**Kick-off: fast camera and racing quadcopter**

Camera crews and racing teams want one drone that follows fast action and still hovers steadily. We will build a fast electric quadcopter with an upright, streamlined body, about 200 a year. It is a mid-priced professional tool: cost matters, but not ahead of flying well. Processes and suppliers are open.

**Flight**
- Payload 0.8 kg. Ready to fly without it, batteries included: 3.2 kg.
- Static thrust at least three times the take-off weight.
- At least 110 km/h in level flight.
- At least 8 minutes of hover with the payload, drawing about 600 W.

**Size**
- With propellers turning, inside a square of 850 mm. No taller than 470 mm.

**Ground**
- Lands upright on its own at 0.5 m/s with the payload, without damage.
- Stands on a 20° slope in any direction.

**What it must take**
- The 8-cell packs our customers own: 29.6 V, 1,700 mAh, 34 × 62 × 86 mm, 360 g, with 90 A XT90 plugs. They must change without tools.
- One 19 mm and three 14 mm square flight cameras behind windows, covering the front and both sides, with live video.
- Flight electronics with M3 holes on a 20 mm square.

**Safety**
- Connecting power is the last step before flight, done from outside with everything else closed. The same connection can be pulled by hand.
- The control link holds whichever side faces the pilot. If it is lost, the craft flies home and lands.

**Environment**
- Outdoors in dry weather, -10 to 40 °C.

# The design

Heights are from the ground, in mm. The front is -y.

## Sizing the rotors

**1. Loads.** My parts add up to about 3.66 kg, not 3.2, so I size for 4.46 kg with the payload: 44 N, or 11 N a rotor. Three times that weight is 33 N a rotor. I design every arm for 42 N.

**2. Four 14 inch propellers, 550 between opposite motors.** Neighbouring axes are 389 apart and the discs 356 across, which leaves 33 between them. I estimate 0.26 N·m at 4,300 rpm in hover: 0.26 × 450 rad/s × 4 = 468 W. At 80% efficiency, plus 10 W of electronics, that is about 595 W.
- 12 inch propellers need about 14/12 of the rotor power, so nearly 700 W. They fail.
- 16 inch ones with the same gap fill 846 of the 850 allowed and make each arm 36 longer, on a craft that is already heavy.

**3. Rotors under the arms.** Above the arms, the propellers would blow their accelerated wake onto them. Below, the arms stand in the slower inflow, and thrust presses each motor against its arm instead of pulling on its screws. The price is that the landing gear's outer ends stand in the wash.

## A flat X that keeps its motors in place

**4. Aluminium plate, hollowed from below.** Carbon plate is lighter (about 1.6 against 2.7 g/cm³), but this frame needs tapped threads and pockets with a 1.3 skin, which suit 6061-T6 better. The extra mass is most of what breaks the 3.2 kg limit.

**5. Arms 9 thick and 22 wide, 26 at the root.** Where the first long pocket starts, 68 from the centre, 42 N × 207 mm gives 8.7 N·m. The section there has 690 mm⁴, so it sees at most 70 MPa, against a yield of 240. Slanted ribs between the pockets resist twist. Two M4 bolts clamp each root between a 2 mm and a 5 mm plate, and a centre key squares the four roots.

**6. Two squares of braces.** Bars between the arm tips and a ring 160 between screws stop the arms from swinging sideways. The rotors reach 142 Hz, and their two blades pass under the braces at up to 283 Hz. A grooved tip brace, 11 × 5, first bends at about 200 Hz if its screws hold the ends fast, and lower if they don't. The blades excite 200 Hz at about 6,000 rpm, so before release the brace's stress there must be worked out, or a deeper brace must lift it past 283 Hz.

## Two packs in a slim body

**7. Side by side, in parallel.** One pack holds 50 Wh, or 5 minutes at 600 W. Two hold 100 Wh, about 9 minutes on 90% of the charge. Stacked end to end they would add 86 to a height of 424 and break the 470 limit. They stand on a floor above the flight electronics and go in through a hatch at the back.

Joined directly, a full pack would charge one that is 4 V lower with about 4 V / 0.04 Ω = 100 A, more than its plug may carry. So each pack has an ideal diode on the power board: two transistors side by side, together 0.6 mΩ when hot. At 80 A they give off 80² × 0.0006 = 3.8 W a pack. Full thrust empties the packs in 3.4 Ah / 160 A = 77 s. If the 20 g board kept all of that heat, about 590 J, it would warm by some 30 K. The diodes' drivers, and the comparator that reports an unequal pair to the flight controller, aren't drawn.

**8. Plugs in the open.** Both battery plugs stand in a niche under the hatch. They go in last and are pulled by hand.

**9. Payload on a shelf below the frame.** At full thrust it presses with 0.8 × 168/4.46 = 30 N on a 3 mm phenolic shelf, hung on four posts. I allow 35 N.

## Landing on a spring

**10. Four feet on a second, smaller X.** Standing on the tail would be lighter, but its narrow end would topple. The feet stand at x = ±167 and y = ±126. With the centre of mass at about 206, the craft tips at atan(126/206) = 31°.

**11. The tail arms flex.** With their rubber feet they give an estimated 16.3 N/mm together. At 0.5 m/s with the motors cut, the craft sinks 2.7 + √(2.7² + 68) = 11.4. The shell's tip is 15 off the ground.

## Motors that take thrust on a shoulder

**12. Direct drive.** At 380 rpm/V a motor gives 0.025 N·m/A.

| | Needed | Available |
|---|---|---|
| Hover | 0.26 N·m | 0.7 rated |
| 42 N, 8,500 rpm | 1.0 N·m | 1.1 peak, at 45 A |

I buy wound stators and build the rest round them. Thrust runs from the bell through the shaft's collar and the lower 686 bearing to a shoulder in the base. A wave washer preloads the pair. Two dowels drive the propeller, so its nut carries no torque.

## Power, signals and air

**13. A fuse for each arm.** A main fuse that opens would stop all four rotors. Each arm has a 60 A fuse, which isn't drawn, and a 60 A controller limited to 45 A. Full thrust takes about 160 A, or 80 A through each 90 A battery plug.

**14. Leads.** Two 14 AWG leads and a signal pair run under each arm and plug in at the board. Tape holds the two power leads to the arm. One eleven-core harness joins the power board and flight controller through the frame's centre.

**15. Radio past metal.** The receiver has an antenna in a plastic pod on each side. The satellite module stands under the plastic nose.

**16. Air.** It enters at the front, over the aluminium battery floor that cools the video transmitter, and leaves through slots, cable notches and tail vents.

## Making it, at 200 a year

- **Frame, braces, tail X, battery floor:** routed 6061-T6. Pockets are cut from one side, with 2.5 inside corners.
- **Centre key, payload shelf:** routed phenolic laminate.
- **Upper and lower shells:** moulded PA6-GF30, 1.3 thick with 0.7° of draft. The tools must be spread over several years.
- **Nose, hatch, pods, board guard:** sintered PA12. The nose's slanted camera cradles would need a complicated mould.
- **Motor bases, bells, rings, shafts, bearing spacers, cone washers, posts, legs, bezels:** turned, with milling on the bases and bells. Rings are S235 steel, shafts 303 stainless, posts and legs 7075-T6, the rest 6061-T6.
- **Power board:** six-layer FR4.
- **Pads:** die-cut.
- **Bought:** propellers, stators, magnets, bearings, controllers, pack diodes, radios, cameras, windows, feet, plugs and fasteners.

## Assembly and service

1. Screw the payload's posts to the bottom plate and the battery floor's posts to the top plate, since their screws end up between the two. Lay key, arms and pods on the bottom plate; add the top plate and bolt through. Add the ring.
2. Build the motors; screw them and the outer braces on.
3. Fit power board, guard, speed controllers and payload shelf.
4. Fit flight controller, receiver and battery floor.
5. Build the tail X into the lower shell; slide it on from below. Four screws hold it.
6. Fit upper shell, nose and propellers.
7. Before flight: packs, straps, hatch, then plugs.

The payload is reached by taking off the lower shell.

## Check against the brief

The changes called for below aren't in the model yet: it still has the aluminium frame and tail X, the small payload shelf and lower shell, and the shells' sharp inside corners and steep shut-offs.

- **Mass 3.2 kg:** missed, about 3.66 kg. The aluminium frame is the main reason. Before release the frame and tail X, about 1.04 kg, must change to carbon plate, with metal thread inserts, and with openings or thinner plate in place of the pockets. At 40% lighter that sheds at most 0.42 kg, so other parts must lose the rest; the new arms' strength and how the craft then lands have to be worked out.
- **Payload 0.8 kg:** missed for room; met for strength, with about 6 MPa in the shelf (30 N × 76 mm / 4 over 90 mm³), where phenolic laminate bears roughly 100. Lift hangs on the thrust test, and room is short. The straps leave space for only about a 50 mm cube, so a full load must average 6.4 g/cm³, not far below steel. Between the posts and the present lower shell a longer shelf could hold about 70 × 80 × 50 mm, still 2.9 g/cm³, so before release shelf and shell must both grow; how large is your load?
- **Thrust three times weight:** 168/44 = 3.8 by calculation; to be tested.
- **110 km/h:** to be tested. The propeller's pitch allows 8,500/60 × 0.254 m = 36 m/s, or 130 km/h, before slip.
- **8 minutes, 600 W:** about 9 minutes and 595 W estimated; to be tested.
- **850 square, 470 high:** met, 745 and 424.
- **Landing at 0.5 m/s:** to be tested. With the motors cut, a foot takes 46 N and a tail arm about 150 MPa, with local peaks near 200. Sideways drift twists the arm and adds to that. Above roughly 0.7 m/s the shell strikes the ground.
- **20° slope:** met, 31° at the worst side.
- **Packs without tools:** met, with straps and a thumb screw. Packs stay in matched pairs. The ideal diodes keep an unequal pair from charging each other, and the flight controller refuses to arm if the two differ by more than 0.2 V or one is missing. The speed controllers' motor braking is off, since its current can't flow back through the diodes. The rotors then slow down by their drag alone; how steadily the craft flies with that is to be tested. So is the power board's temperature at full thrust, since its own copper adds to the diodes' heat.
- **Cameras:** met for their places, two in front and one turned 58° to each side and 15° up; live video is to be tested. The lenses aren't chosen yet: those at the sides must see at least 66° across to reach straight sideways. The main one is square to the body, so it looks down as far as the craft leans.
- **Electronics on a 20 mm square:** met, on the top plate and under the battery floor.
- **Power last, from outside:** met. The packs are in parallel, so both plugs must be pulled to cut the power.
- **Link and return home:** to be tested.
- **Dry, -10 to 40 °C:** to be tested. The body is open to rain.
- **Cost:** not costed. The shells' sharp inside corners and the lower shell's steep shut-offs still need the toolmaker.

design.py (build123d, millimetres) builds the pieces and their assembly, and ends with product, the parts list, where each made piece names the folder of its shop programs. Its other words: bodies: what moves as one, the first standing still; joins: how the copies of a body hold; joints: a tree, each at 0 in the pose drawn; cables: drawn only; order: each copy with the way it comes from, and how far; show: about six seconds of the product at work; in_place: wound, tied or threaded where it sits; carries: the load of its use; yearly: how many are made in a year; spec: the ratings, loads, sizes and flows of such a product; drives: what moves each axis; tools: tool points with their payload; balances: it walks, flies, swims or balances. Part 1 of 3:

FILE: design.py
"""Spear 2A: a quadcopter with an upright body, four pusher rotors and a braced X frame."""

import functools
import math

from build123d import *


# Materials
FRAME_STOCK = "aluminium 6061-T6"
PLATE_STOCK = "phenolic laminate"  # for the centre key and the payload shelf
SHELL_STOCK = "PA6-GF30"
PRINT_STOCK = "PA12"  # the nose with its slanted cradles, the hatch and the small covers are sintered

# Holes for standard parts
M2, M3, M4, M5, M6 = 2, 3, 4, 5, 6
PITCH = {M2: 0.4, M3: 0.5, M4: 0.7, M5: 0.8, M6: 1}
RUN_OUT, DRILL_POINT = 3, 0.18  # pitches of tap drill beyond a thread; height of a 140 degree point, in diameters
M2_CLEAR, M3_CLEAR, M4_CLEAR = 2.4, 3.4, 4.5
M3_NUT_HOLE, M4_NUT_HOLE = 4.2, 5.4  # shanks of press nuts
M3_SINK_D = 6.8  # ISO 10642
INSERT_D, INSERT_LENGTH, INSERT_HOLE_DEPTH, BOSS_D = 4, 5, 7.5, 9
CUTTER_R = 2.5  # inside corners of routed plates
SKIN, RIB = 1.3, 1.5  # left over and between their pockets

# Heights
HEIGHT = 424
TIP_Z = 15  # the tail's tip clears the ground by the stroke of the tail X and its feet
ARM_T, TOP_T, BOTTOM_T, RING_T = 9, 2, 5, 5
ARM_TOP = 208
ARM_Z = ARM_TOP - ARM_T
BOTTOM_Z = ARM_Z - BOTTOM_T
DECK_Z = ARM_TOP + TOP_T
SEAM_Z = 358

# Arms and braces
WHEELBASE = 550
MOTOR_R = WHEELBASE / 2
ARM_ANGLES = (-45, 45, 135, 225)
MOTOR_XY = MOTOR_R * math.cos(math.radians(45))
ARM_W, ROOT_W, ROOT_R = 22, 26, 22
ROOT_TAPER = (100, 130)
PAD_W, PAD_CORNER, PAD_NECK = 37, 12, (242, 266)
MOTOR_PCD, MOTOR_HOLE = 30, 10
INNER_BOLT_R, OUTER_BOLT_R = 30, 48
ARM_POCKETS = ((68, 107, 19, 2), (119, 187, 17, 3), (189, 256, 19, 3))  # from, to, width, slanted ribs against twist
ROOT_POCKET = (35, 43, 18)  # from, to, width
BRACE_W, BRACE_T, BRACE_END = 11, 5, 7.5
BRACE_LAND = 13  # solid beside each screw of the grooved braces
BRACE_PITCH = 2 * MOTOR_XY - MOTOR_PCD
RING_PITCH, RING_BAR = 160, 10
RING_BOLT_R = RING_PITCH / math.sqrt(2)

# Centre plates
PLATE_X, TOP_PLATE_Y, BOTTOM_PLATE_Y = 54, 68, 79
BOTTOM_CORNER = ((PLATE_X, 37), (83, 66), (70, BOTTOM_PLATE_Y))
WING_POCKET = ((57, 45), (78, 66), (68, 76), (27, 76), (27, 57))  # under the bottom plate, outside the shell
EDGE_POCKETS = ((-24, 24, 9, -71.5), (-10, 10, 8, -61), (7, 24, 10, 71), (-24, -7, 10, 71))  # from x, to x, width, y
FRONT_WINDOW = ((12, -35), (26, -50))  # lets air down to the power board
SIDE_WINDOW, SIDE_WINDOW_X = (28, 12), 36
HARNESS_SLOT, KEY_HOLE, KEY_PLAY = (24, 9), 36, 0.05  # the bolt holes' play sets the arms against the key
PLUG_X, PLUG_Y, PLUG_WINDOW, COAX_ROOM = 12, 45, (47, 12), 5  # the battery plugs stand in a niche at the back of the body
POD_NOTCH = (16, 10)  # for the antennas' leads
KEEL_SLOT, KEEL_SLOT_Y = (26, 9), 48  # lets the cooling air out
FOOT_SCREW_X, FOOT_SCREW_Y = (21.5, 38), 49
PEG_D, PEG_LENGTH, PEG_X, PEG_Y = 3, 4, 29.5, -52  # in front only, so that the upper shell goes on one way
POD_SCREW_X, POD_SCREW_Y = 48.5, 20
LIP_SCREW_X, LIP_SCREW_Y = 16, 59.5  # hold the lower shell from outside
FRONT_POST, SIDE_POST = (10, -36.5), (38, 12)
STACK_PITCH = 20  # M3 on a 20 mm square, the standard for flight controllers and video transmitters

# Carrier
FLOOR_Z, FLOOR_T, FLOOR, FLOOR_TONGUE = 248, 2, (84, 68), (29, 41)
FLOOR_TOP = FLOOR_Z + FLOOR_T
PAD, PAD_Y, PAD_T, PAD_FREE, PAD_CORNER_R = (30, 15), 22, 3, 4, 3  # the straps squeeze the foam by a quarter; a loose pack slides freely
PACK, PACK_CORNER, PACK_PLAY = (34, 62, 86), 5, 0.75
PACK_Z = FLOOR_TOP + PAD_T
PACK_X = 18.5
PACK_LEAD_D, PACK_LEAD_X, PACK_LEAD_Z = 5.5, (7, 13), PACK_Z + 65
SHORT_POST = FLOOR_Z - DECK_Z
POST_D, POST_THREAD = 6, 9
WIRE_SLOT = (12, 5)
STRAP_W, STRAP_T, STRAP_X, STRAP_NOTCH = 15, 1, 25, (20, 10)
FLOOR_WINDOW = (15, 24)
PAYLOAD_POST, SHELF_T = 80, 3
SHELF_Z = BOTTOM_Z - PAYLOAD_POST - SHELF_T
SHELF, SHELF_SLOT, SHELF_SLOT_X, SHELF_PAD, SHELF_PAD_T = (84, 70), (20, 5), 28, 48, 2

# Tail X. The craft stands and lands on its four rubber feet, and the tail arms are its springs
TAIL_Z, TAIL_T, TAIL_SHEET, TAIL_ANGLE = 51, 6, 3, 37
TAIL_ANGLES = (-TAIL_ANGLE, TAIL_ANGLE, 180 - TAIL_ANGLE, 180 + TAIL_ANGLE)
TAIL_TOP = TAIL_Z + TAIL_T
TAIL_R, TAIL_W, TAIL_PAD_D, TAIL_PCD = 209, 17, 34, 19
TAIL_POCKETS = ((39, 68, 10), (82, 135, 12), (137, 194, 14))  # from, to, width
BUFFER_D, BUFFER_TIP, BUFFER_H, BUFFER_STUD = 15, 8, 20, 5  # under the stand legs
STAND_H, STAND_AF, STAND_TAP = TAIL_Z - BUFFER_H, 8, 8  # a leg under each pad takes its foot down to the ground
STAND_RELIEF_D, STAND_RELIEF_W = 3.7, 2 * PITCH[M5]  # lets the leg's stud screw home on its shoulder
TAIL_INNER_R, TAIL_OUTER_R, TAIL_ROOT_D = 14, 32, 11
TAIL_BRACE_R, TAIL_BAR = 75, 9
TAIL_BRACE_X = TAIL_BRACE_R * math.cos(math.radians(TAIL_ANGLE))
TAIL_BRACE_Y = TAIL_BRACE_R * math.sin(math.radians(TAIL_ANGLE))
TAIL_LEG_X = 11
TAIL_BULKHEAD, BULKHEAD_T, TAIL_SEAT_X, TAIL_SEAT_Y = ((31, 23), (5, 41)), 4, 26, 36
BULKHEAD_Z = TAIL_Z - BULKHEAD_T
TAIL_AIR_HOLE, TAIL_AIR_PITCH = 13, 21
TAIL_WRAP_R, TAIL_WRAP_W = 100, 17
SLOT_PLAY = 0.6

# Shells. Rows: height, half width, half depth, half of the front flat, half of the side flat, softness of the corners
WALL, SHELL_WALL = 1.5, 1.3  # sintered and moulded
DRAFT, RIB_DRAFT = math.tan(math.radians(0.7)), 0.55  # a slope, and degrees
UPPER_HALF_DEPTH, LOWER_HALF_DEPTH = 45, 54


def drafted(rows, parting):
    return tuple((z, *(v - DRAFT * abs(z - parting) for v in sizes), soft) for z, *sizes, soft in rows)


UPPER_ROWS = drafted([(z, a, UPPER_HALF_DEPTH, 20, e, 0.2) for z, a, e in ((DECK_Z, 54, 40), (232, 54, 40), (240, 53, 39), (258, 45, 34), (270, 43, 33), (344, 43, 33), (SEAM_Z, 42, 31))], DECK_Z)
LOWER_ROWS = drafted([(TIP_Z, 27, 51, 20, 40, 0.2), (21, 29, 52, 21, 41, 0.2), (49, 37, LOWER_HALF_DEPTH, 23.5, 44, 0.12),
                      *[(z, a, LOWER_HALF_DEPTH, 24, 44, 0.12) for z, a in ((62, 41), (76, 44), (106, 45.5), (144, 45.5), (161, 48), (172, 53), (180, 54), (BOTTOM_Z, 54))]], BOTTOM_Z)
CHIN_Y, CHIN_SLOPE = 42, 62  # the flat facet that rises from the tail's tip to a crease
NOSE_BASE = UPPER_ROWS[-1]
NOSE_ROWS = (NOSE_BASE, (372, 36.5, 39.5, 16, 21, 0.4), (392, 29.5, 31, 12, 13, 0.5), (409, 21, 22, 8.5, 9, 0.5), (418, 14, 14.5, 5.5, 6, 0.5), (422.5, 7.5, 8, 3, 3, 0.5),
             (HEIGHT, 1.5, 1.5, 0.6, 0.6, 0.5))
FOOT_T, FOOT = 4.5, (104, 110)
LIP_T, LIP = 3, (44, 129)
INLET, INLET_Z = (39, 15), 254
KEEL_ROWS = [(DECK_Z, 16, 55, 61), (226, 15.7, 54.5, 60.5), (250, 15.2, 44.2, 45)]  # height, half width, depth at the side and at the ridge
SPIGOT_H, SPIGOT_PLAY, SPIGOT_LEAD, NOSE_SCREW_X, NOSE_PAD_PLAY = 11, 0.4, (1.5, 3), 10, 0.2  # the lead-in is 1.5 over 3
NOSE_SCREW_Z = SEAM_Z - 4.5
NOSE_VENT, NOSE_VENT_Z, NOSE_VENT_PITCH = (24, 3), 375, 7  # let the cameras' heat out at the back
CABLE_NOTCH, TAIL_FLOOR, CHIN_T, VENT_D, VENT_PCD = (18, 17), 2.5, 2, 7, 22
SHELL_BOSS_D, RIB_T, RIB_REACH, CORE_PIN_D = 7.2, 1, 25, 3.8
ARM_WINDOW = (28, 14, 41)  # from x, and between these y
POD, POD_Z, POD_BAR = (9, 28, 13), 203, 2
ANTENNA = (3, 24, 6)

# Battery bay and its hatch, in the back of the upper shell
BAY_HALF, BAY_Z, BAY_TOP, NICHE_HALF = 37, PACK_Z - 1, 343, 26
ROOF_Z, GUIDE_H, GUIDE_Y, STOP_X = BAY_TOP + 1, 30, 18, 10
HATCH_PLAY, HATCH_LAP, HOOK_X, HOOK_W, HOOK_T = 0.3, 3, 31, 8, 2.5
DUCT_ROWS = [(BAY_Z - HATCH_LAP, 24, 68), (312, 24, 68), (338, 18, 53), (SEAM_Z, 18, 53)]  # height, half width, depth; the pack leads bow inside it
DUCT_CORNER, LATCH_Z = 5, 348
LATCH_Y = DUCT_ROWS[-1][2] - WALL
MAST_AT, MAST_W, MAST_TILT = (0, 19, 376), 19, 20  # holds the satellite module behind the cameras, toward the sky of forward flight

# Optics. Bezel: diameter, length, mouth diameter, depth of the cone, diameter of the glass, outer bevel (across, along)
MAIN_BEZEL, PORT_BEZEL = (31, 8, 27, 2, 23, (0.8, 0.8)), (23, 11, 18.5, 1.5, 15, (1, 5))
BEZEL_PLAY, BEZEL_LEDGE = 0.6, 1.5
GLASS_T, GLASS_RISE, GLASS_PLAY = 1.5, 1, 0.1
MAIN_PORT_AT, MAIN_SOCKET_D, MAIN_PROUD = (0, -36, 401), 35, 2
LOW_PORT_AT = (0, -45, 371)
SIDE_PORT_AT, SIDE_PORT_TURN, SIDE_PORT_TILT = (29.5, -28, 377), 58, 15
# Camera: side and depth of the housing, diameter and length of the lens. The micro (19) and nano (14) flight camera standards
MAIN_CAMERA, PORT_CAMERA = (19, 10, 14, 10), (14, 8, 10, 8)
LENS_DEPTH, CRADLE_PLAY, CAMERA_TAP = 4.5, 0.5, 3.5

# Motor, a 4214 outer rotor. Heights run from the arm's underside toward the propeller
BASE_T, BASE_HUB_D, BASE_LOBE_W = 6, 20, 8
BASE_D = MOTOR_PCD + BASE_LOBE_W
TUBE_D, TUBE_BORE, TUBE_END = 17, 11.5, 24
BEARING_BORE, BEARING_D, BEARING_W, BEARING_LAND = 6, 13, 5, 8.2  # 686 ZZ
BEARING_Z = (2, TUBE_END - BEARING_W)
WAVE_SPRING = (12.8, 10.6, 0.6)  # outside, bore, fitted height; 1.3 free, it preloads the bearings with 15 N
UPPER_SEAT = BEARING_Z[0] + BEARING_W + WAVE_SPRING[2]
STATOR_D, STATOR_Z, STATOR_H, STATOR_YOKE_D = 42, 9, 14, 22
TEETH, TOOTH_W, SHOE_T, SHOE_ARC = 12, 3.4, 1.2, 25
COIL_OVERHANG = 2.2
COIL_BANDS = ((11.6, 5.6), (13.6, 6.4), (15.6, 7.2), (17.6, 7.8))  # radius and width of each band of turns
CAN_D, CAN_Z, CAN_H = 49, 8, 17
CAN_BORE = 45.4  # leaves a wall that carries the magnets' flux without saturating
MAGNETS, MAGNET_ARC, AIR_GAP, GLUE_GAP = 14, 20, 0.4, 0.03
BELL_Z, BELL_BORE, BELL_FLOOR, BELL_FACE, BELL_FACE_D = STATOR_Z + STATOR_H, 43, 26, 29, 37
SEAT_Z, SEAT_D = 30, 19
COMB_Z, COMB_SLOT = BELL_Z - 3, 8  # teeth on the bell space the magnets, take their torque and guide the ring
SPOKES, SPOKE_W, VENT_R = 6, 4, (11, 20)
CAN_PRESS, JOURNAL_D, PRESS_SEAT_D = 0.05, BEARING_BORE - 0.01, BEARING_BORE + 0.03
FIXED_SEAT_D, FLOATING_SEAT_D = BEARING_D + 0.02, BEARING_D + 0.01  # the lower bearing is bonded on its shoulder; the upper one slides
COLLAR_D, SHAFT_END, SHAFT_TAP, THREAD_LEAD, CLAMP_GAP = 8, 55, 6, 0.7, 0.2
SLEEVE_BORE, SLEEVE_H = 6.1, BEARING_Z[1] - BEARING_Z[0] - BEARING_W
RETAINER_T = 1
DOWEL_D, DOWEL_SEAT_D, DOWEL_LENGTH, DOWEL_PCD = 3, 2.98, 8, 12
CONE_D, CONE_H, CONE_RIM, CONE_BORE = (17, 12), 3, 0.8, 6.2
EDGE = 0.3

# Propeller, 14 x 10 inch, of carbon prepreg; at 8,500 rpm its root sees under 50 MPa.
# Rows: radius, leading edge, trailing edge, slope of the chord, height of the chord, rise above and below it
PROP_D = 356
HUB_D, HUB_H, PROP_BORE = 20, 8, 6.1
PROP_Z = ARM_Z - SEAT_Z - HUB_H / 2
BLADE_EDGE = 0.5
BLADE_ROWS = [(5, 8, 8, 0, 0, 3.5, 3.5), (14, 8.5, 8.5, 0.12, -0.2, 3.2, 3), (24, 10.5, 11, 0.38, -1.2, 2.9, 1.8), (40, 14, 14.5, 0.54, -2, 2.7, 0.7), (58, 16, 17, 0.55, -2, 2.6, 0.2),
              (72, 16.5, 18, 0.51, -2, 2.5, 0.1), (95, 15.5, 15, 0.42, -2, 2.1, 0.1), (120, 13.5, 11.5, 0.33, -2, 1.7, 0.1), (145, 11, 8, 0.27, -2, 1.2, 0.1),
              (170, 7.5, 4.5, 0.23, -2, 0.7, 0.1), (PROP_D / 2, 5, 3.5, 0.22, -2, 0.4, 0.1)]
BLADE_ANGLES = (50, -26, 27, -50)
SPIN = (-1, 1, -1, 1)

# Speed controllers, ties and wraps
ESC, ESC_R, ESC_PAD_T = (44, 26, 8), 172, 1
ESC_Z = ARM_Z - ESC_PAD_T - ESC[2]
ESC_BOARD_Z, BOARD_T = 2.4, 1.6
MR60, MR60_SOCKET, MR60_PLUG, MR60_PITCH = (20, 8), 9, 12, 6  # MR60 standard
TIE_R, TIE_W, TIE_T = (163, 184), 2.5, 1
WRAP_R, WRAP_W, WRAP_T = 140, 16, 0.6
POWER_LEAD_D, LEAD_V, LEAD_Z = 4, 6.5, ESC_Z + ESC_BOARD_Z + BOARD_T / 2

# Electronics
SPACER_H, SPACER_D, POWER_BOARD_T = 7, 6, 2
BOARD_TOP = BOTTOM_Z - SPACER_H
BOARD_Z = BOARD_TOP - POWER_BOARD_T
BOARD_SIDE = ((26, -35), (32, -29), (32, 47.5), (28, 50))
BOARD_SCREWS = [(27.5, 44.5), (-27.5, 44.5), (0, 33), (10, -29.5), (-10, -29.5)]  # three stand round the battery sockets
GUARD_H, GUARD_LEG_D = 11.5, 6.5
XT90, XT90_PITCH, XT90_PIN, XT90_HOLE = (21, 10), 10.9, 4.4, 4.6  # XT90 standard
SOCKET_H, PLUG_H, PLUG_NOSE, PLUG_GRIP, PLUG_WALL, PLUG_KEY = 20, 28, 10, 0.04, 1, 3
XT60, XT60_PITCH, XT60_PIN, XT60_HOLE, SIGNAL_HOLE = (16, 8), 7.2, 2.6, 2.8, 1  # XT60I standard, with its signal pin
XT60_R, XT60_SOCKET, XT60_PLUG, XT60_NOSE, POWER_PAD_R, SIGNAL_PAD_R = 22, 18, 16, 7, 25, 30
ARM_PLUG_Z = BOARD_Z - XT60[1] / 2
GROMMET_H, GROMMET_D, GROMMET_WAIST, CONTROLLER_W, CONTROLLER_LIFT = 8, 6, 4.2, 27, 4
GH11, GH_PITCH = (17, 4.25, 7.3), 1.25  # JST GH standard, 11 ways, mated
PACK_DIODE, PACK_DIODE_AT = (10, 12, 2.3), ((10, 31), (21, 31))  # two transistors for each pack, between its socket and the arm sockets' pins
RECEIVER, RECEIVER_Y = (20, 12, 5), 22
VTX, GPS = (30, 30, 6.5), (22, 22, 8)
STUB_D, STUB_LENGTH, STUB_Y = 9, 38, 72

UP = (Align.CENTER, Align.CENTER, Align.MIN)
DOWN = (Align.CENTER, Align.CENTER, Align.MAX)
OUT = (Align.MIN, Align.CENTER, Align.CENTER)
FLIP = Rot(180, 0, 0)
LYING = Plane.YZ.location  # turns an upright plug to face along x


def polar(r, angle, across=0):
    """The point r along a ray, and across to its left."""
    c, s = math.cos(math.radians(angle)), math.sin(math.radians(angle))
    return (r * c - across * s, r * s + across * c)


def four(x, y):
    return [(x, -y), (x, y), (-x, y), (-x, -y)]


def mirrored(side):
    """A whole outline from the points of its right half."""
    return [*side, *[(-x, y) for x, y in reversed(side)]]


def at(points, z, turn=Rot(0, 0, 0)):
    return [Pos(x, y, z) * turn for x, y in points]


def all_round(corner):
    """A whole outline from the points of its first quarter."""
    half = mirrored(corner)
    return half + [(-x, -y) for x, y in half]


ARM_BOLTS = {r: [polar(r, a) for a in ARM_ANGLES] for r in (INNER_BOLT_R, OUTER_BOLT_R, RING_BOLT_R)}
TAIL_BOLTS = {r: [polar(r, a) for a in TAIL_ANGLES] for r in (TAIL_INNER_R, TAIL_OUTER_R, TAIL_BRACE_R)}
MOTOR_SCREWS = [polar(MOTOR_PCD / 2, a) for a in ARM_ANGLES]
POD_SCREWS, TAIL_LEGS, LIP_SCREWS = four(POD_SCREW_X, POD_SCREW_Y), four(TAIL_LEG_X, TAIL_BRACE_Y), four(LIP_SCREW_X, LIP_SCREW_Y)
POSTS, PAYLOAD_POSTS = mirrored([FRONT_POST, SIDE_POST]), four(*SIDE_POST)
INNER_FEET, OUTER_FEET, PEGS = mirrored([(FOOT_SCREW_X[0], -FOOT_SCREW_Y)]), four(FOOT_SCREW_X[1], FOOT_SCREW_Y), mirrored([(PEG_X, PEG_Y)])
TAIL_SEATS = [(TAIL_SEAT_X, 0), (0, TAIL_SEAT_Y), (-TAIL_SEAT_X, 0), (0, -TAIL_SEAT_Y)]
STACK = four(STACK_PITCH / 2, STACK_PITCH / 2)
FOOT_R, FOOT_V = polar(FOOT_SCREW_X[1], -45, FOOT_SCREW_Y)  # where a foot screw meets its arm
ARM_TAPS = {M3: [(FOOT_R, FOOT_V), (FOOT_R, -FOOT_V)], M4: [(RING_BOLT_R, 0)]}
BOTTOM_TAPS = {M3: BOARD_SCREWS + LIP_SCREWS + POD_SCREWS, M4: ARM_BOLTS[INNER_BOLT_R], M6: [(0, STUB_Y)]}
TAIL_TAPS = {M3: [(TAIL_BRACE_R, 0)], M5: [(TAIL_R, 0)]}
MAST = Pos(MAST_AT) * Rot(-MAST_TILT, 0, 0)
MAIN_PORT = Pos(MAIN_PORT_AT) * Rot(-90, 0, 0)  # a port's z points into the nose
PORTS = [Pos(LOW_PORT_AT) * Rot(-90, 0, 0),
         *[Pos(s * SIDE_PORT_AT[0], *SIDE_PORT_AT[1:]) * Rot(0, 0, s * SIDE_PORT_TURN) * Rot(-90 - SIDE_PORT_TILT, 0, 0) for s in (1, -1)]]
OPTICS = [(MAIN_PORT, MAIN_BEZEL, MAIN_CAMERA), *[(place, PORT_BEZEL, PORT_CAMERA) for place in PORTS]]


# Lofted bodies

def even(rows, count):
    """Rows at even steps, on curves that pass through the given ones and never overshoot them."""
    steps = [math.hypot(b[0] - a[0], max(abs(b[1] - a[1]), abs(b[2] - a[2]))) for a, b in zip(rows, rows[1:])]
    rates = [[(v - u) / h for u, v in zip(a, b)] for a, b, h in zip(rows, rows[1:], steps)]
    slopes = [rates[0], *([2 * p * q / (p + q) if p * q > 0 else 0 for p, q in zip(a, b)] for a, b in zip(rates, rates[1:])), rates[-1]]
    out = []
    for i in range(count):
        s, k = i * sum(steps) / (count - 1), 0
        while k < len(steps) - 1 and s > steps[k]:
            s, k = s - steps[k], k + 1
        t, h = s / steps[k], steps[k]
        out.append([(1 + 2 * t) * (1 - t) ** 2 * a + t * (1 - t) ** 2 * h * p + t * t * (3 - 2 * t) * b + t * t * (t - 1) * h * q
                    for a, b, p, q in zip(rows[k], rows[k + 1], slopes[k], slopes[k + 1])])
    return out


def hull_section(z, a, b, f, e, soft):
    """An octagon with soft corners."""
    corners = [Vector(x, y, z) for x, y in all_round([(a, e), (f, b)])]
    reach = soft * math.hypot(a - f, b - e)
    toward = lambda p, q: p + (q - p) * min(reach / (q - p).length, 0.46)
    edges = []
    for before, p, after in zip(corners[-1:] + corners, corners, corners[1:] + corners):
        edges += [Edge.make_bezier(toward(p, before), p, toward(p, after)), Edge.make_line(toward(p, after), toward(after, p))]
    return Face(Wire(edges))


def inset(row, side, front):
    z, a, b, f, e, soft = row
    return (z, a - side, b - front, f * (1 - side / a), e * (1 - front / b), soft)


@functools.cache
def hull(rows, wall=0.0, count=30):
    """A shell's outer body or, with a wall, the room inside it, which runs past both ends."""
    rows = even(rows, count)
    if wall:
        near = [(rows[max(k - 1, 0)], rows[min(k + 1, count - 1)]) for k in range(count)]
        depth = lambda p, q, i: wall * math.hypot(1, (q[i] - p[i]) / (q[0] - p[0]))
        rows = [inset(row, depth(p, q, 1), depth(p, q, 2)) for row, (p, q) in zip(rows, near) if row[1] > depth(p, q, 1) + 1.5]
        rows[0] = (rows[0][0] - 0.2, *rows[0][1:])
        rows[-1] = (rows[-1][0] + 0.2, *rows[-1][1:])
    return Solid.make_loft([hull_section(*row).outer_wire() for row in rows])


def keel(wall=0.0):
    """The V-shaped fairing on the front of the upper shell or, with a wall, the room inside it."""
    back = UPPER_HALF_DEPTH - (5 if wall else 1.4)
    rows = [(z - 0.4 * wall, w - wall, side - wall, ridge - wall) for z, w, side, ridge in KEEL_ROWS]
    return Solid.make_loft([Wire.make_polygon([(w, -back, z), (-w, -back, z), (-w, -side, z), (0, -ridge, z), (w, -side, z)]) for z, w, side, ridge in rows], ruled=True)


BLADE_SECTIONS = even(BLADE_ROWS, 26)


def blade_section(r, lead, trail, slope, lift, above, below):
    """An aerofoil with its leading edge toward +y, thickest at a third of the chord."""
    def face(rise, side):
        stations = (0, 0.03, 0.1, 0.2, 0.35, 0.55, 0.78, 1)
        fullness = (0, 0.33, 0.66, 0.9, 1, 0.85, 0.47, 0)
        spots = [(lead - s * (lead + trail), side * (BLADE_EDGE / 2 + rise * t)) for s, t in zip(stations, fullness)]
        return Edge.make_spline([Vector(r, y, lift + slope * y + z) for y, z in spots], parameters=[math.sqrt(s + 0.02) for s in stations])
    top, bottom = face(above, 1), face(below, -1)
    return Wire([top, Edge.make_line(top @ 1, bottom @ 1), bottom, Edge.make_line(bottom @ 0, top @ 0)])


# Features that many pieces share

def holes(points, diameter):
    with Locations(*points):
        Circle(diameter / 2, mode=Mode.SUBTRACT)


def tapped(taps):
    for d, points in taps.items():
        holes(points, d)


def hollow(outlines, depth):
    """Pockets in a plate's underside, from their corners."""
    for corners in outlines:
        with BuildSketch(mode=Mode.PRIVATE) as pocket:
            Polygon(*corners, align=None)
            fillet(pocket.vertices(), CUTTER_R)
        extrude(pocket.sketch, amount=depth, dir=(0, 0, 1), mode=Mode.SUBTRACT)


def strip(start, end, width, y=0):
    return [(start, y - width / 2), (end, y - width / 2), (end, y + width / 2), (start, y + width / 2)]


def truss(start, end, width, ribs):
    """The triangles that a zigzag of ribs leaves in a strip."""
    pitch = (end - start) / ribs
    along, across = RIB / 2 * math.hypot(pitch, width) / width, RIB / 2 * math.hypot(pitch, width) / pitch
    for k in range(ribs + 1):
        x, side = start + k * pitch, (-1) ** k
        yield [(max(x - pitch + along, start), -side * width / 2), (min(x + pitch - along, end), -side * width / 2), (x, side * (width / 2 - across))]


def half_section(points):
    """The outline (radius, height) of a turned piece."""
    return Face(Wire.make_polygon([(r, 0, z) for r, z in points]))


def tapped_hole(d, depth):
    """A blind thread along +z, with the tap drill's hole beyond it."""
    core, end = d - PITCH[d], depth + RUN_OUT * PITCH[d]
    return Solid.revolve(half_section([(0, 0), (d / 2, 0), (d / 2, depth), (core / 2, depth), (core / 2, end), (0, end + DRILL_POINT * core)]), 360, Axis.Z)


def sector(inner, outer, arc):
    """A piece of a ring, centred on +x."""
    at = lambda r, k: Vector(*polar(r, k * arc / 2))
    return Face(Wire([Edge.make_three_point_arc(at(outer, -1), at(outer, 0), at(outer, 1)), Edge.make_line(at(outer, 1), at(inner, 1)),
                      Edge.make_three_point_arc(at(inner, 1), at(inner, 0), at(inner, -1)), Edge.make_line(at(inner, -1), at(outer, -1))]))


# Routed plates

def make_arm():
    side = [(ROOT_R, ROOT_W / 2), (ROOT_TAPER[0], ROOT_W / 2), (ROOT_TAPER[1], ARM_W / 2), (PAD_NECK[0], ARM_W / 2), (PAD_NECK[1], PAD_W / 2), (MOTOR_R + PAD_W / 2, PAD_W / 2)]
    with BuildPart() as arm:
        with BuildSketch() as outline:
            Polygon(*[(x, -y) for x, y in side], *reversed(side), align=None)
            root, *blends, tip = outline.vertices().group_by(Axis.X)
            fillet([v for pair in blends for v in pair], 30)
            fillet(outline.vertices().group_by(Axis.X)[-1], PAD_CORNER)
            fillet(outline.vertices().group_by(Axis.X)[0], 2)
            holes([(INNER_BOLT_R, 0), (OUTER_BOLT_R, 0), *[(MOTOR_R + x, y) for x, y in MOTOR_SCREWS]], M4_CLEAR)
            holes([(MOTOR_R, 0)], MOTOR_HOLE)
            tapped(ARM_TAPS)
        extrude(amount=ARM_T)
        hollow([strip(*ROOT_POCKET), *[pocket for span in ARM_POCKETS for pocket in truss(*span)]], ARM_T - SKIN)
    return arm.part


def make_centre_key():  # the four arm roots butt against it
    flat = ROOT_R - KEY_PLAY
    with BuildPart() as key:
        with BuildSketch() as outline:
            Polygon(*[polar(flat, a, v) for a in ARM_ANGLES for v in (-ROOT_W / 2, ROOT_W / 2)], align=None)
            fillet(outline.vertices(), CUTTER_R)
            holes([(0, 0)], KEY_HOLE)
        extrude(amount=ARM_T)
    return key.part


def make_top_plate():
    with BuildPart() as plate:
        with BuildSketch() as outline:
            Rectangle(2 * PLATE_X, 2 * TOP_PLATE_Y)
            with Locations((PLATE_X, 0), (-PLATE_X, 0)):
                Rectangle(*POD_NOTCH, mode=Mode.SUBTRACT)
            fillet(outline.vertices(), CUTTER_R)
            with Locations((0, -KEEL_SLOT_Y)):
                RectangleRounded(*KEEL_SLOT, CUTTER_R, mode=Mode.SUBTRACT)
            with Locations((0, PLUG_Y)):
                RectangleRounded(PLUG_WINDOW[0] + COAX_ROOM, PLUG_WINDOW[1], CUTTER_R, mode=Mode.SUBTRACT)
            RectangleRounded(*HARNESS_SLOT, CUTTER_R, mode=Mode.SUBTRACT)
            holes(ARM_BOLTS[INNER_BOLT_R] + ARM_BOLTS[OUTER_BOLT_R], M4_CLEAR)
            holes(POSTS + POD_SCREWS + OUTER_FEET + PEGS, M3_CLEAR)
            holes(INNER_FEET + STACK, M3_NUT_HOLE)
        extrude(amount=TOP_T)
    return plate.part


def make_bottom_plate():
    with BuildPart() as plate:
        with BuildSketch() as outline:
            Polygon(*all_round(BOTTOM_CORNER), align=None)
            Polygon(*reversed(mirrored(FRONT_WINDOW)), align=None, mode=Mode.SUBTRACT)
            with Locations((0, PLUG_Y)):
                Rectangle(*PLUG_WINDOW, mode=Mode.SUBTRACT)
            with Locations((SIDE_WINDOW_X, 0), (-SIDE_WINDOW_X, 0)):
                Rectangle(*SIDE_WINDOW, mode=Mode.SUBTRACT)
            fillet(outline.vertices(), CUTTER_R)
            holes([(0, 0)], KEY_HOLE)
            holes(ARM_BOLTS[OUTER_BOLT_R], M4_NUT_HOLE)
            holes(PAYLOAD_POSTS, M3_CLEAR)
            tapped(BOTTOM_TAPS)
        extrude(amount=BOTTOM_T)
        wings = [[(sx * x, sy * y) for x, y in WING_POCKET] for sx, sy in four(1, 1)]
        hollow([*wings, *[strip(*pocket) for pocket in EDGE_POCKETS]], BOTTOM_T - SKIN)
    return plate.part


def make_outer_brace():
    reach = BRACE_PITCH / 2 - BRACE_LAND
    with BuildPart() as brace:
        with BuildSketch():
            RectangleRounded(BRACE_PITCH + 2 * BRACE_END, BRACE_W, 3)
            holes([(BRACE_PITCH / 2, 0), (-BRACE_PITCH / 2, 0)], M4_CLEAR)
        extrude(amount=BRACE_T)
        hollow([strip(-reach, reach, BRACE_W - 2 * SKIN)], BRACE_T - SKIN)
    return brace.part


def make_brace_ring():
    reach = (RING_PITCH - BRACE_LAND) / 2
    groove = strip(-reach, reach, RING_BAR - 2 * SKIN, RING_PITCH / 2)
    with BuildPart() as ring:
        with BuildSketch():
            RectangleRounded(RING_PITCH + RING_BAR, RING_PITCH + RING_BAR, 3)
            RectangleRounded(RING_PITCH - RING_BAR, RING_PITCH - RING_BAR, 4, mode=Mode.SUBTRACT)
            holes(ARM_BOLTS[RING_BOLT_R], M4_CLEAR)
        extrude(amount=RING_T)
        hollow([[polar(x, 90 * k, y) for x, y in groove] for k in range(4)], RING_T - SKIN)
    return ring.part


def make_tail_arm():
    side = [(TAIL_INNER_R - TAIL_ROOT_D / 2, TAIL_ROOT_D / 2 - 1), (TAIL_OUTER_R, TAIL_W / 2), (TAIL_R, TAIL_W / 2)]
    with BuildPart() as arm:
        with BuildSketch() as outline:
            Polygon(*[(x, -y) for x, y in side], *reversed(side), align=None)
            with Locations((TAIL_R, 0)):
                Circle(TAIL_PAD_D / 2)
            fillet(outline.vertices().filter_by_position(Axis.X, TAIL_OUTER_R - 1, TAIL_R), 12)
            fillet(outline.vertices().group_by(Axis.X)[0], 3)
            holes([(TAIL_INNER_R, 0), (TAIL_OUTER_R, 0)], M3_CLEAR)
            tapped(TAIL_TAPS)
            with Locations((TAIL_R, 0)):
                holes([polar(TAIL_PCD / 2, a) for a in ARM_ANGLES], M3_CLEAR)
        extrude(amount=TAIL_T)
        hollow([strip(*pocket) for pocket in TAIL_POCKETS], TAIL_T - SKIN)
    return arm.part


def make_tail_brace():  # half of the tail rectangle; its legs pass into the shell
    start, out, wide = TAIL_LEG_X - TAIL_BAR / 2 - 1, TAIL_BRACE_X + TAIL_BAR / 2, TAIL_BRACE_Y + TAIL_BAR / 2
    side = [(out, wide), (start, wide), (start, wide - TAIL_BAR), (out - TAIL_BAR, wide - TAIL_BAR)]
    with BuildPart() as brace:
        with BuildSketch() as outline:
            Polygon(*side, *[(x, -y) for x, y in reversed(side)], align=None)
            fillet(outline.vertices(), CUTTER_R)
            holes(TAIL_LEGS[:2] + TAIL_BOLTS[TAIL_BRACE_R][:2], M3_CLEAR)
        extrude(amount=TAIL_SHEET)
        with Locations(*[(x, y, TAIL_SHEET) for x, y in TAIL_BOLTS[TAIL_BRACE_R][:2]]):
            CounterSinkHole(M3_CLEAR / 2, M3_SINK_D / 2, counter_sink_angle=90)
    return brace.part


def make_tail_bulkhead():  # both screws of each tail arm go into its nuts, so that no bending passes through the shell
    with BuildPart() as plate:
        with BuildSketch() as outline:
            Polygon(*all_round(TAIL_BULKHEAD), align=None)
            fillet(outline.vertices(), 4)
            holes([(0, k * TAIL_AIR_PITCH) for k in (-1, 0, 1)], TAIL_AIR_HOLE)
            holes(TAIL_BOLTS[TAIL_INNER_R] + TAIL_BOLTS[TAIL_OUTER_R], M3_NUT_HOLE)
            holes(TAIL_SEATS, M3_CLEAR)
        extrude(amount=BULKHEAD_T)
    return plate.part


def make_battery_floor():  # its tongue shows in the inlet; it leads the video transmitter's heat through the posts into the frame
    with BuildPart() as floor:
        with BuildSketch() as outline:
            RectangleRounded(*FLOOR, 4)
            Rectangle(*FLOOR_TONGUE, align=(Align.CENTER, Align.MAX))
            fillet(outline.vertices().group_by(Axis.Y)[0], CUTTER_R)
            with Locations(*four(FLOOR_TONGUE[0] / 2 + STRAP_NOTCH[0] / 2, (PACK[1] + STRAP_NOTCH[1]) / 2)):
                RectangleRounded(*STRAP_NOTCH, CUTTER_R, mode=Mode.SUBTRACT)
            with Locations((STRAP_X, 0), (-STRAP_X, 0)):
                RectangleRounded(*FLOOR_WINDOW, CUTTER_R, mode=Mode.SUBTRACT)
            with Locations((0, FRONT_POST[1])):
                SlotOverall(*WIRE_SLOT, mode=Mode.SUBTRACT)
            holes(POSTS, M3_CLEAR)
            holes(STACK, M3_NUT_HOLE)
        extrude(amount=FLOOR_T)
    return floor.part


def make_payload_shelf():
    with BuildPart() as shelf:
        with BuildSketch():
            RectangleRounded(*SHELF, 12)
            with PolarLocations(SHELF_SLOT_X, 4):  # for the payload's straps
                SlotOverall(*SHELF_SLOT, rotation=90, mode=Mode.SUBTRACT)
            holes(PAYLOAD_POSTS, M3_CLEAR)
        extrude(amount=SHELF_T)
    return shelf.part


# Shells

REARWARD = Rot(-90, 0, 0)
NOSE_SCREWS = [Pos(s * NOSE_SCREW_X, NOSE_BASE[2] + DRAFT * (SEAM_Z - NOSE_SCREW_Z + M3), NOSE_SCREW_Z) * REARWARD for s in (1, -1)]
NOSE_PAD_Y = NOSE_BASE[2] - WALL - NOSE_PAD_PLAY
NOSE_INSERTS = [Pos(s * NOSE_SCREW_X, NOSE_PAD_Y, NOSE_SCREW_Z) * REARWARD for s in (1, -1)]
LATCH = Pos(0, LATCH_Y, LATCH_Z) * REARWARD
BEHIND = (Align.CENTER, Align.MIN, Align.MIN)


def mast(wall=0.0):
    """The hollow tower under the satellite module or, with a wall, the room inside it."""
    with BuildPart(mode=Mode.PRIVATE) as tower:
        with BuildSketch(Plane.XY.offset(ROOF_Z)):
            with Locations(MAST_AT[:2]):
                RectangleRounded(MAST_W - 2 * wall, MAST_W - 2 * wall, 3 - wall)
        extrude(amount=MAST_AT[2] + MAST_W - ROOF_Z, taper=1)
        split(bisect_by=Plane(MAST).offset(-wall), keep=Keep.BOTTOM)
    return tower.part


def upper_room():
    """The inside up to the roof, less the divider, the guides and the stops that hang from it and make a cell for each pack."""
    with BuildPart(mode=Mode.PRIVATE) as cells:
        with BuildSketch(Plane.XY.offset(ROOF_Z)):
            with Locations((0, MAST_AT[1] - MAST_W / 2)):
                Rectangle(SHELL_WALL, PACK[0], align=(Align.CENTER, Align.MAX))
            with PolarLocations(0, 2):
                with Locations(*[(PACK_X + PACK[0] / 2 + PACK_PLAY, y) for y in (GUIDE_Y, -GUIDE_Y)]):
                    Rectangle(PACK[0] / 2, SHELL_WALL, align=(Align.MIN, Align.CENTER))
            with Locations(*[(x, -PACK[1] / 2 - PACK_PLAY) for x in (STOP_X, -STOP_X)]):
                Rectangle(SHELL_WALL, PACK[0] / 2, align=(Align.CENTER, Align.MAX))
        extrude(amount=-GUIDE_H, taper=RIB_DRAFT)
    with BuildPart(mode=Mode.PRIVATE) as room:
        add(hull(UPPER_ROWS, SHELL_WALL, 48))
        split(bisect_by=Plane.XY.offset(ROOF_Z), keep=Keep.BOTTOM)
        add(keel(SHELL_WALL))
        add(cells.part, mode=Mode.SUBTRACT)
        add(mast(SHELL_WALL))
        with BuildSketch(Plane.XY.offset(ROOF_Z)):  # for the leads from the nose
            with Locations((0, FRONT_POST[1])):
                SlotOverall(WIRE_SLOT[0] + 3, WIRE_SLOT[1] + 3)
        extrude(amount=WALL)
    return room.part


def upper_body():
    """The outside, with the nose's socket above the roof."""
    mouth, depth = inset(NOSE_BASE, WALL, WALL), SEAM_Z - ROOF_Z - WALL
    socket = Solid.make_loft([hull_section(*row).outer_wire() for row in (mouth, (SEAM_Z - depth, *inset(mouth, DRAFT * depth, DRAFT * depth)[1:]))])
    with BuildPart(mode=Mode.PRIVATE) as body:
        add(hull(UPPER_ROWS, count=48))
        with BuildSketch(Plane.XY.offset(DECK_Z)):  # foot tabs
            RectangleRounded(*FOOT, 3)
        extrude(amount=FOOT_T, taper=1)
        add(keel())
        with BuildSketch(Plane(LATCH)):
            Circle(BOSS_D / 2 - 0.5)
        extrude(amount=NOSE_BASE[2] - LATCH_Y - WALL / 2, taper=-1)
        add(socket, mode=Mode.SUBTRACT)
        add(mast())
        with Locations(*at(PEGS, DECK_Z + PEG_D / 2)):
            add(rod(PEG_D, PEG_LENGTH + PEG_D / 2, DOWN))
    return body.part


def inlet(reach):
    with BuildPart(mode=Mode.PRIVATE) as window:
        with BuildSketch(Plane.XZ.offset(UPPER_HALF_DEPTH - 8)):
            with Locations((0, INLET_Z)):
                RectangleRounded(*INLET, 3.5)
        extrude(amount=reach)
    return window.part


def bay(reach):
    """The opening for the packs, and under it the open niche of the plugs."""
    side = lambda more: [(NICHE_HALF + more, DECK_Z), (NICHE_HALF + more, BAY_Z - more), (BAY_HALF + more, BAY_Z - more), (BAY_HALF + more, BAY_TOP + more)]
    return Solid.make_loft([Wire.make_polygon([(x, PACK[1] / 2 - 3 + k, z) for x, z in mirrored(side(DRAFT * k))]) for k in (0, reach)], ruled=True)


def make_upper_shell():
    with BuildPart() as shell:
        add(upper_body())
        add(upper_room(), mode=Mode.SUBTRACT)
        add(inlet(20), mode=Mode.SUBTRACT)
        add(bay(PLATE_X), mode=Mode.SUBTRACT)
        with Locations(*at(INNER_FEET + OUTER_FEET, DECK_Z)):
            Cylinder(M3_CLEAR / 2, FOOT_T, align=UP, mode=Mode.SUBTRACT)
        with Locations(*NOSE_SCREWS):
            Cylinder(M3_CLEAR / 2, 4 * WALL, mode=Mode.SUBTRACT)
        with Locations(LATCH):
            Cylinder(INSERT_D / 2, INSERT_HOLE_DEPTH, align=DOWN, mode=Mode.SUBTRACT)
    return shell.part


def duct(wall=0.0):
    """The hatch's hump or, with a wall, the room inside it, which is open below."""
    with BuildPart(mode=Mode.PRIVATE) as hump:
        for k, (z, half, depth) in enumerate(DUCT_ROWS):
            with BuildSketch(Plane.XY.offset(z - wall * (k in (0, len(DUCT_ROWS) - 1)))):
                with Locations((0, depth - wall)):
                    RectangleRounded(2 * (half - wall), depth - PACK[1] / 2, DUCT_CORNER - wall, align=(Align.CENTER, Align.MAX))
        loft(ruled=True)
    return hump.part


def make_battery_hatch():  # two hooks drop over the bay's sill, and a captive thumb screw holds the top
    bottom, hooks = BAY_Z - HATCH_LAP, [(s * HOOK_X, PACK[1] / 2 + 4) for s in (1, -1)]
    with BuildPart(mode=Mode.PRIVATE) as tongues:
        with Locations(*at(hooks, bottom)):
            Box(HOOK_W, PLATE_X, HATCH_LAP + 1, align=BEHIND)
        add(Pos(0, 0, -HATCH_LAP / 2) * hull(UPPER_ROWS, SHELL_WALL + HATCH_PLAY, 48), mode=Mode.INTERSECT)
    with BuildPart(mode=Mode.PRIVATE) as bridges:
        with Locations(*at(hooks, BAY_Z)):
            Box(HOOK_W, PLATE_X, HOOK_T, align=BEHIND)
        add(hull(UPPER_ROWS, -HATCH_PLAY - WALL / 2, 48), mode=Mode.INTERSECT)
    with BuildPart() as hatch:
        with Locations((0, PACK[1] / 2 + 1, bottom)):
            Box(2 * (BAY_HALF + HATCH_LAP), PLATE_X, BAY_TOP - BAY_Z + 2 * HATCH_LAP, align=BEHIND)
        add(hull(UPPER_ROWS, -HATCH_PLAY - WALL, 48), mode=Mode.INTERSECT)
        add(duct())
        add(duct(WALL), mode=Mode.SUBTRACT)
        add(hull(UPPER_ROWS, -HATCH_PLAY, 48), mode=Mode.SUBTRACT)
        add(bridges.part)
        add(tongues.part)
        with Locations(LATCH):
            Cylinder(M3_CLEAR / 2, 4 * WALL, mode=Mode.SUBTRACT)
    return hatch.part


def camera_place(place, camera):
    return place * Pos(0, 0, LENS_DEPTH + camera[3])


def camera_screw_place(place, camera):
    """Under the cradle, where a driver reaches it through the nose's open base."""
    return camera_place(place, camera) * Pos(0, camera[0] / 2 + WALL, camera[1] / 2) * REARWARD

def make_nose_cap():
    spigot, (lead_in, lead_length) = inset(NOSE_BASE, WALL + SPIGOT_PLAY, WALL + SPIGOT_PLAY), SPIGOT_LEAD
    mouth, tip = inset(spigot, lead_in + 1, lead_in + 1), SEAM_Z - SPIGOT_H
    level = lambda z, row: hull_section(z, *row[1:]).outer_wire()
    cradle_at = lambda place: place * Pos(0, -CRADLE_PLAY / 2, 0)  # a camera lies on its cradle's floor
    with BuildPart(mode=Mode.PRIVATE) as room:
        add(hull(NOSE_ROWS, WALL, 20))
        Box(2 * PLATE_X, 2 * PLATE_X, 2 * (SEAM_Z + 2), mode=Mode.SUBTRACT)  # leaves the ledge that carries the spigot
    with BuildPart() as nose:
        add(hull(NOSE_ROWS, count=20))
        with Locations(MAIN_PORT * Pos(0, 0, MAIN_PROUD)):
            Cylinder(MAIN_SOCKET_D / 2, -MAIN_PORT_AT[1] - 4, align=UP)
        add(Solid.make_loft([level(tip, inset(spigot, lead_in, lead_in)), level(tip + lead_length, spigot), level(SEAM_Z, spigot)], ruled=True))
        with BuildPart(mode=Mode.SUBTRACT):
            add(room.part)
            add(Solid.make_loft([level(tip, mouth), level(tip + lead_length + 1, inset(spigot, WALL, WALL)), level(SEAM_Z + 3, inset(spigot, WALL, WALL))], ruled=True))
            for place, (d, length, *_), (side, depth, _, lens) in OPTICS:  # a socket for each bezel, and behind it a square cradle that clocks its camera
                with Locations(place):
                    Cylinder(d / 2 + 2, length + WALL, align=UP, mode=Mode.SUBTRACT)
                with Locations(cradle_at(place)):
                    Box(side + CRADLE_PLAY + 2 * WALL, side + CRADLE_PLAY + 2 * WALL, LENS_DEPTH + lens + depth + WALL, align=UP, mode=Mode.SUBTRACT)
        for place, (d, length, *_), camera in OPTICS:
            side, depth, _, lens = camera
            with Locations(place * Pos(0, 0, length)):
                Cylinder((d + BEZEL_PLAY) / 2, length + 2, align=DOWN, mode=Mode.SUBTRACT)
            with Locations(cradle_at(place)):
                Box(side + CRADLE_PLAY, side + CRADLE_PLAY, LENS_DEPTH + lens + depth, align=UP, mode=Mode.SUBTRACT)
                Box(side - 4, side - 4, LENS_DEPTH + lens + depth + WALL, align=UP, mode=Mode.SUBTRACT)  # for the lead's plug
            with Locations(camera_screw_place(place, camera)):
                Cylinder(M2_CLEAR / 2, 3 * WALL, mode=Mode.SUBTRACT)
        with BuildSketch(Plane.XZ.offset(-NOSE_BASE[2])):
            with Locations((0, NOSE_VENT_Z)):
                with GridLocations(0, NOSE_VENT_PITCH, 1, 3):
                    SlotOverall(*NOSE_VENT)
        extrude(amount=NOSE_BASE[2] / 2, mode=Mode.SUBTRACT)
        face, back = NOSE_PAD_Y, NOSE_PAD_Y - INSERT_LENGTH - 1
        with BuildSketch(*[Plane.YZ.offset(x) for x in (NOSE_SCREW_X, -NOSE_SCREW_X)]):  # pads, proud of the spigot, that the screws draw against the wall
            Polygon((back, tip), (face - lead_in, tip), (face, tip + lead_length), (face, SEAM_Z), (back, SEAM_Z), align=None)
        extrude(amount=BOSS_D / 2, both=True)
        with Locations(*[place * Pos(0, 0, 1) for place in NOSE_INSERTS]):
            Cylinder(INSERT_D / 2, INSERT_HOLE_DEPTH + 1, align=DOWN, mode=Mode.SUBTRACT)
    return nose.part


def chins(wall=0.0):
    """What lies beyond the tail's two flat facets, or beyond their insides."""
    with BuildPart(mode=Mode.PRIVATE) as beyond:
        with Locations(*[side * Pos(0, CHIN_Y, TIP_Z) * Rot(CHIN_SLOPE, 0, 0) * Pos(0, 0, wall) for side in SIDES]):
            Box(2 * PLATE_X, 2 * PLATE_X, CHIN_Y, align=DOWN)
    return beyond.part


TAIL_INSERTS = at(TAIL_SEATS, BULKHEAD_Z) + at(TAIL_LEGS, TAIL_TOP)


def lower_room():
    """The inside, less the hollow insert bosses, which run down into the wall and are ribbed to it."""
    slope = math.tan(math.radians(RIB_DRAFT))
    with BuildPart(mode=Mode.PRIVATE) as bosses:
        for place in TAIL_INSERTS:
            x, y, top = place.position
            with BuildSketch(Plane(place * Rot(0, 0, math.copysign(90, y) if y else 90 - math.copysign(90, x)))):
                Rectangle(RIB_REACH, RIB_T, align=(Align.MIN, Align.CENTER))
            extrude(amount=-top, taper=-RIB_DRAFT)
            with Locations(place):
                Cone(SHELL_BOSS_D / 2 + slope * top, SHELL_BOSS_D / 2, top, align=DOWN)
                Cylinder(INSERT_D / 2, INSERT_LENGTH + 1, align=DOWN, mode=Mode.SUBTRACT)
                Cone(CORE_PIN_D / 2 - slope * top, CORE_PIN_D / 2, top, align=DOWN, mode=Mode.SUBTRACT)
    with BuildPart(mode=Mode.PRIVATE) as room:
        add(hull(LOWER_ROWS, SHELL_WALL, 56))
        Box(2 * PLATE_X, 2 * PLATE_X, 2 * (TIP_Z + TAIL_FLOOR), mode=Mode.SUBTRACT)
        add(chins(CHIN_T), mode=Mode.SUBTRACT)
        add(bosses.part, mode=Mode.SUBTRACT)
    return room.part


def cable_notches():
    with BuildPart(mode=Mode.PRIVATE) as notches:
        for angle in ARM_ANGLES:
            with BuildSketch(Plane((0, 0, BOTTOM_Z), x_dir=(*polar(0, angle, 1), 0), z_dir=(*polar(1, angle), 0)).offset(OUTER_BOLT_R + 6)) as notch:
                Trapezoid(CABLE_NOTCH[0] + 4, 2 * CABLE_NOTCH[1], 83, rotation=180)
                fillet(notch.vertices(), 3)
            extrude(amount=25)
    return notches.part


def tail_windows(reach):
    """The openings on the +x side for two tail arms and the legs of a tail brace."""
    start, near, far = ARM_WINDOW
    with BuildPart(mode=Mode.PRIVATE) as windows:
        for side in (1, -1):
            with Locations((start, side * (near + far) / 2, TAIL_Z + TAIL_T / 2)):
                Box(reach - start, far - near, TAIL_T + 2 * SLOT_PLAY, align=OUT)
            with Locations((TAIL_LEG_X + 6, side * TAIL_BRACE_Y, TAIL_TOP + TAIL_SHEET / 2)):
                Box(reach - TAIL_LEG_X - 6, TAIL_BAR + 2 * SLOT_PLAY, TAIL_SHEET + 2 * SLOT_PLAY, align=OUT)
    return windows.part


def tail_vents():
    with BuildPart(mode=Mode.PRIVATE) as vents:
        with Locations((0, 0, TIP_Z)), PolarLocations(VENT_PCD / 2, 4):
            Cylinder(VENT_D / 2, TAIL_FLOOR, align=UP)
    return vents.part


def lower_body():
    with BuildPart(mode=Mode.PRIVATE) as body:
        add(hull(LOWER_ROWS, count=56))
        add(chins(), mode=Mode.SUBTRACT)
        with BuildSketch(Plane.XY.offset(BOTTOM_Z)):  # lips in front and behind
            RectangleRounded(*LIP, 5)
        extrude(amount=-LIP_T, taper=1)
    return body.part


def make_lower_shell():
    with BuildPart() as shell:
        add(lower_body())
        add(lower_room(), mode=Mode.SUBTRACT)
        add(cable_notches(), mode=Mode.SUBTRACT)
        with PolarLocations(0, 2):
            add(tail_windows(PLATE_X), mode=Mode.SUBTRACT)
        add(tail_vents(), mode=Mode.SUBTRACT)
        with Locations(*at(LIP_SCREWS, BOTTOM_Z)):
            Cylinder(M3_CLEAR / 2, LIP_T, align=DOWN, mode=Mode.SUBTRACT)
    return shell.part


POD_X = PLATE_X + SPIGOT_PLAY
ANTENNA_AT = (POD_X + POD[0] - WALL - ANTENNA[0] / 2, 0, DECK_Z)


def make_antenna_pod():  # its ears are spacers between the centre plates
    ear = POD_SCREW_Y + BOSS_D / 2
    with BuildPart() as pod:
        with Locations((POD_X + POD[0] / 2, 0, POD_Z)):
            Box(*POD, align=UP)
        fillet(pod.edges().filter_by(lambda e: e.center().X > POD_X + 1), 1.5)
        with BuildSketch(Plane.XY.offset(ARM_Z)):
            with Locations((POD_X + 1 - (POD_BAR + 1) / 2, 0)):
                Rectangle(POD_BAR + 1, 2 * ear)
            for x, y in POD_SCREWS[:2]:
                with Locations((x, y)):
                    Circle(BOSS_D / 2)
                    Rectangle(POD_X - x, BOSS_D, align=(Align.MIN, Align.CENTER))
            holes(POD_SCREWS[:2], M3_CLEAR)
        extrude(amount=ARM_T)
        with Locations((ANTENNA_AT[0] + ANTENNA[0] / 2, 0, ANTENNA_AT[2])):
            Box(POD[0] + POD_BAR, ANTENNA[1] + 1, ANTENNA[2] + 1, align=(Align.MAX, Align.CENTER, Align.CENTER), mode=Mode.SUBTRACT)
    return pod.part


def make_board_guard():  # keeps the payload off the power board's pins
    with BuildPart() as guard:
        with BuildSketch() as outline:
            Polygon(*mirrored(BOARD_SIDE), align=None)
            fillet(outline.vertices(), CUTTER_R)
        extrude(amount=WALL)
        with Locations(*BOARD_SCREWS):
            Cylinder(GUARD_LEG_D / 2, GUARD_H, align=UP)
            Cylinder(M3_CLEAR / 2, GUARD_H, align=UP, mode=Mode.SUBTRACT)
    return guard.part


# Turned pieces

def post(length, d, thread, depth):
    with BuildPart() as piece:
        Cylinder(d / 2, length, align=UP)
        chamfer(piece.edges().filter_by(GeomType.CIRCLE), EDGE)
        with Locations(Pos(0, 0, 0), Pos(0, 0, length) * FLIP):
            add(tapped_hole(thread, depth), mode=Mode.SUBTRACT)
    return piece.part


def make_short_post():
    return post(SHORT_POST, POST_D, M3, POST_THREAD)


def make_payload_post():
    return post(PAYLOAD_POST, POST_D, M3, POST_THREAD)


STAND_CORNERS = STAND_AF / math.cos(math.radians(30))
STAND_END = STAND_H + TAIL_T


def make_stand_leg():  # of hexagon bar, for the spanner; its stud ends flush in the tail arm's pad, and the foot screws into its lower end
    flat, corner, neck, stud, start = STAND_AF / 2, STAND_CORNERS / 2, STAND_RELIEF_D / 2, M5 / 2, STAND_H + STAND_RELIEF_W
    bevel = corner - flat + EDGE
    with BuildPart() as leg:
        with BuildSketch():
            RegularPolygon(flat, 6, major_radius=False)
        extrude(amount=STAND_END)
        revolve(half_section([(0, 0), (flat, 0), (flat + bevel, bevel), (flat + bevel, STAND_H - bevel), (flat, STAND_H), (neck, STAND_H), (neck, start), (stud, start),
                              (stud, STAND_END - THREAD_LEAD), (stud - THREAD_LEAD, STAND_END), (0, STAND_END)]), Axis.Z, mode=Mode.INTERSECT)
        add(tapped_hole(M5, STAND_TAP), mode=Mode.SUBTRACT)
    return leg.part


def bezel(d, length, mouth, cone, glass, bevel):
    seat, bore = (glass + GLASS_PLAY) / 2, glass / 2 - BEZEL_LEDGE
    with BuildPart() as piece:
        revolve(half_section([(mouth / 2, 0), (d / 2 - bevel[0], 0), (d / 2, bevel[1]), (d / 2, length - EDGE), (d / 2 - EDGE, length),
                              (bore, length), (bore, cone + GLASS_T), (seat, cone + GLASS_T), (seat, cone)]), Axis.Z)
    return piece.part


def make_main_bezel():
    return bezel(*MAIN_BEZEL)


def make_port_bezel():
    return bezel(*PORT_BEZEL)


def make_motor_base():
    upper, lower, bore, tube = FLOATING_SEAT_D / 2, FIXED_SEAT_D / 2, TUBE_BORE / 2, TUBE_D / 2
    with BuildPart() as base:
        with BuildSketch() as cross:
            Circle(BASE_HUB_D / 2 + 1)
            SlotOverall(BASE_D, BASE_LOBE_W, rotation=45)
            SlotOverall(BASE_D, BASE_LOBE_W, rotation=-45)
            fillet(cross.vertices().filter_by(lambda v: math.hypot(v.X, v.Y) < BASE_HUB_D / 2 + 2 and abs(v.Y) > 0.1), 3)
            holes(MOTOR_SCREWS, M4)
        extrude(amount=BASE_T)
        revolve(half_section([(0, BASE_T), (BASE_HUB_D / 2, BASE_T), (BASE_HUB_D / 2, STATOR_Z), (tube, STATOR_Z), (tube, TUBE_END - EDGE), (tube - EDGE, TUBE_END), (0, TUBE_END)]), Axis.Z)
        revolve(half_section([(0, 0), (upper + EDGE, 0), (upper, EDGE), (upper, UPPER_SEAT), (bore, UPPER_SEAT), (bore, BEARING_Z[1]),
                              (lower, BEARING_Z[1]), (lower, TUBE_END - EDGE), (lower + EDGE, TUBE_END), (0, TUBE_END)]), Axis.Z, mode=Mode.SUBTRACT)
    return base.part


DOWELS = [(0, DOWEL_PCD / 2), (0, -DOWEL_PCD / 2)]  # square to the blades


def bell_vent():
    with BuildSketch(mode=Mode.PRIVATE) as vent:
        add(sector(*VENT_R, 360 / SPOKES))
        for side in (1, -1):
            Rectangle(2 * CAN_D, SPOKE_W, rotation=side * 180 / SPOKES, mode=Mode.SUBTRACT)
        fillet(vent.vertices(), CUTTER_R)
    return vent.sketch


def make_bell():
    spigot, rim, bore = (CAN_BORE + CAN_PRESS) / 2, CAN_Z + CAN_H, BEARING_BORE / 2
    with BuildPart() as bell:
        revolve(half_section([(bore, BELL_FLOOR), (BELL_BORE / 2 - 1, BELL_FLOOR), (BELL_BORE / 2, BELL_FLOOR - 1), (BELL_BORE / 2, COMB_Z), (spigot - EDGE, COMB_Z), (spigot, COMB_Z + EDGE),
                              (spigot, rim), (CAN_D / 2, rim), (CAN_D / 2, rim + 1), (BELL_FACE_D / 2, BELL_FACE), (SEAT_D / 2 + 1, BELL_FACE), (SEAT_D / 2, SEAT_Z), (bore, SEAT_Z)]), Axis.Z)
        with BuildSketch(Plane.XY.offset(BELL_Z)):
            with PolarLocations(0, SPOKES):
                add(bell_vent())
            with Locations(*DOWELS):
                Circle(DOWEL_SEAT_D / 2)
        extrude(amount=SEAT_Z - BELL_Z, mode=Mode.SUBTRACT)
        with BuildSketch(Plane.XY.offset(COMB_Z)):
            with PolarLocations(spigot - 1, MAGNETS):
                Rectangle(4, COMB_SLOT)
        extrude(amount=BELL_Z - COMB_Z, mode=Mode.SUBTRACT)
    return bell.part


def make_flux_ring():
    out, bore, end = CAN_D / 2, CAN_BORE / 2, CAN_Z + CAN_H
    with BuildPart() as ring:
        revolve(half_section([(bore, CAN_Z), (out, CAN_Z), (out, end - EDGE), (out - EDGE, end), (bore + EDGE, end), (bore, end - EDGE)]), Axis.Z)
    return ring.part


SHAFT_START = BEARING_Z[0] + CLAMP_GAP
THREAD_START = SEAT_Z + HUB_H + 1
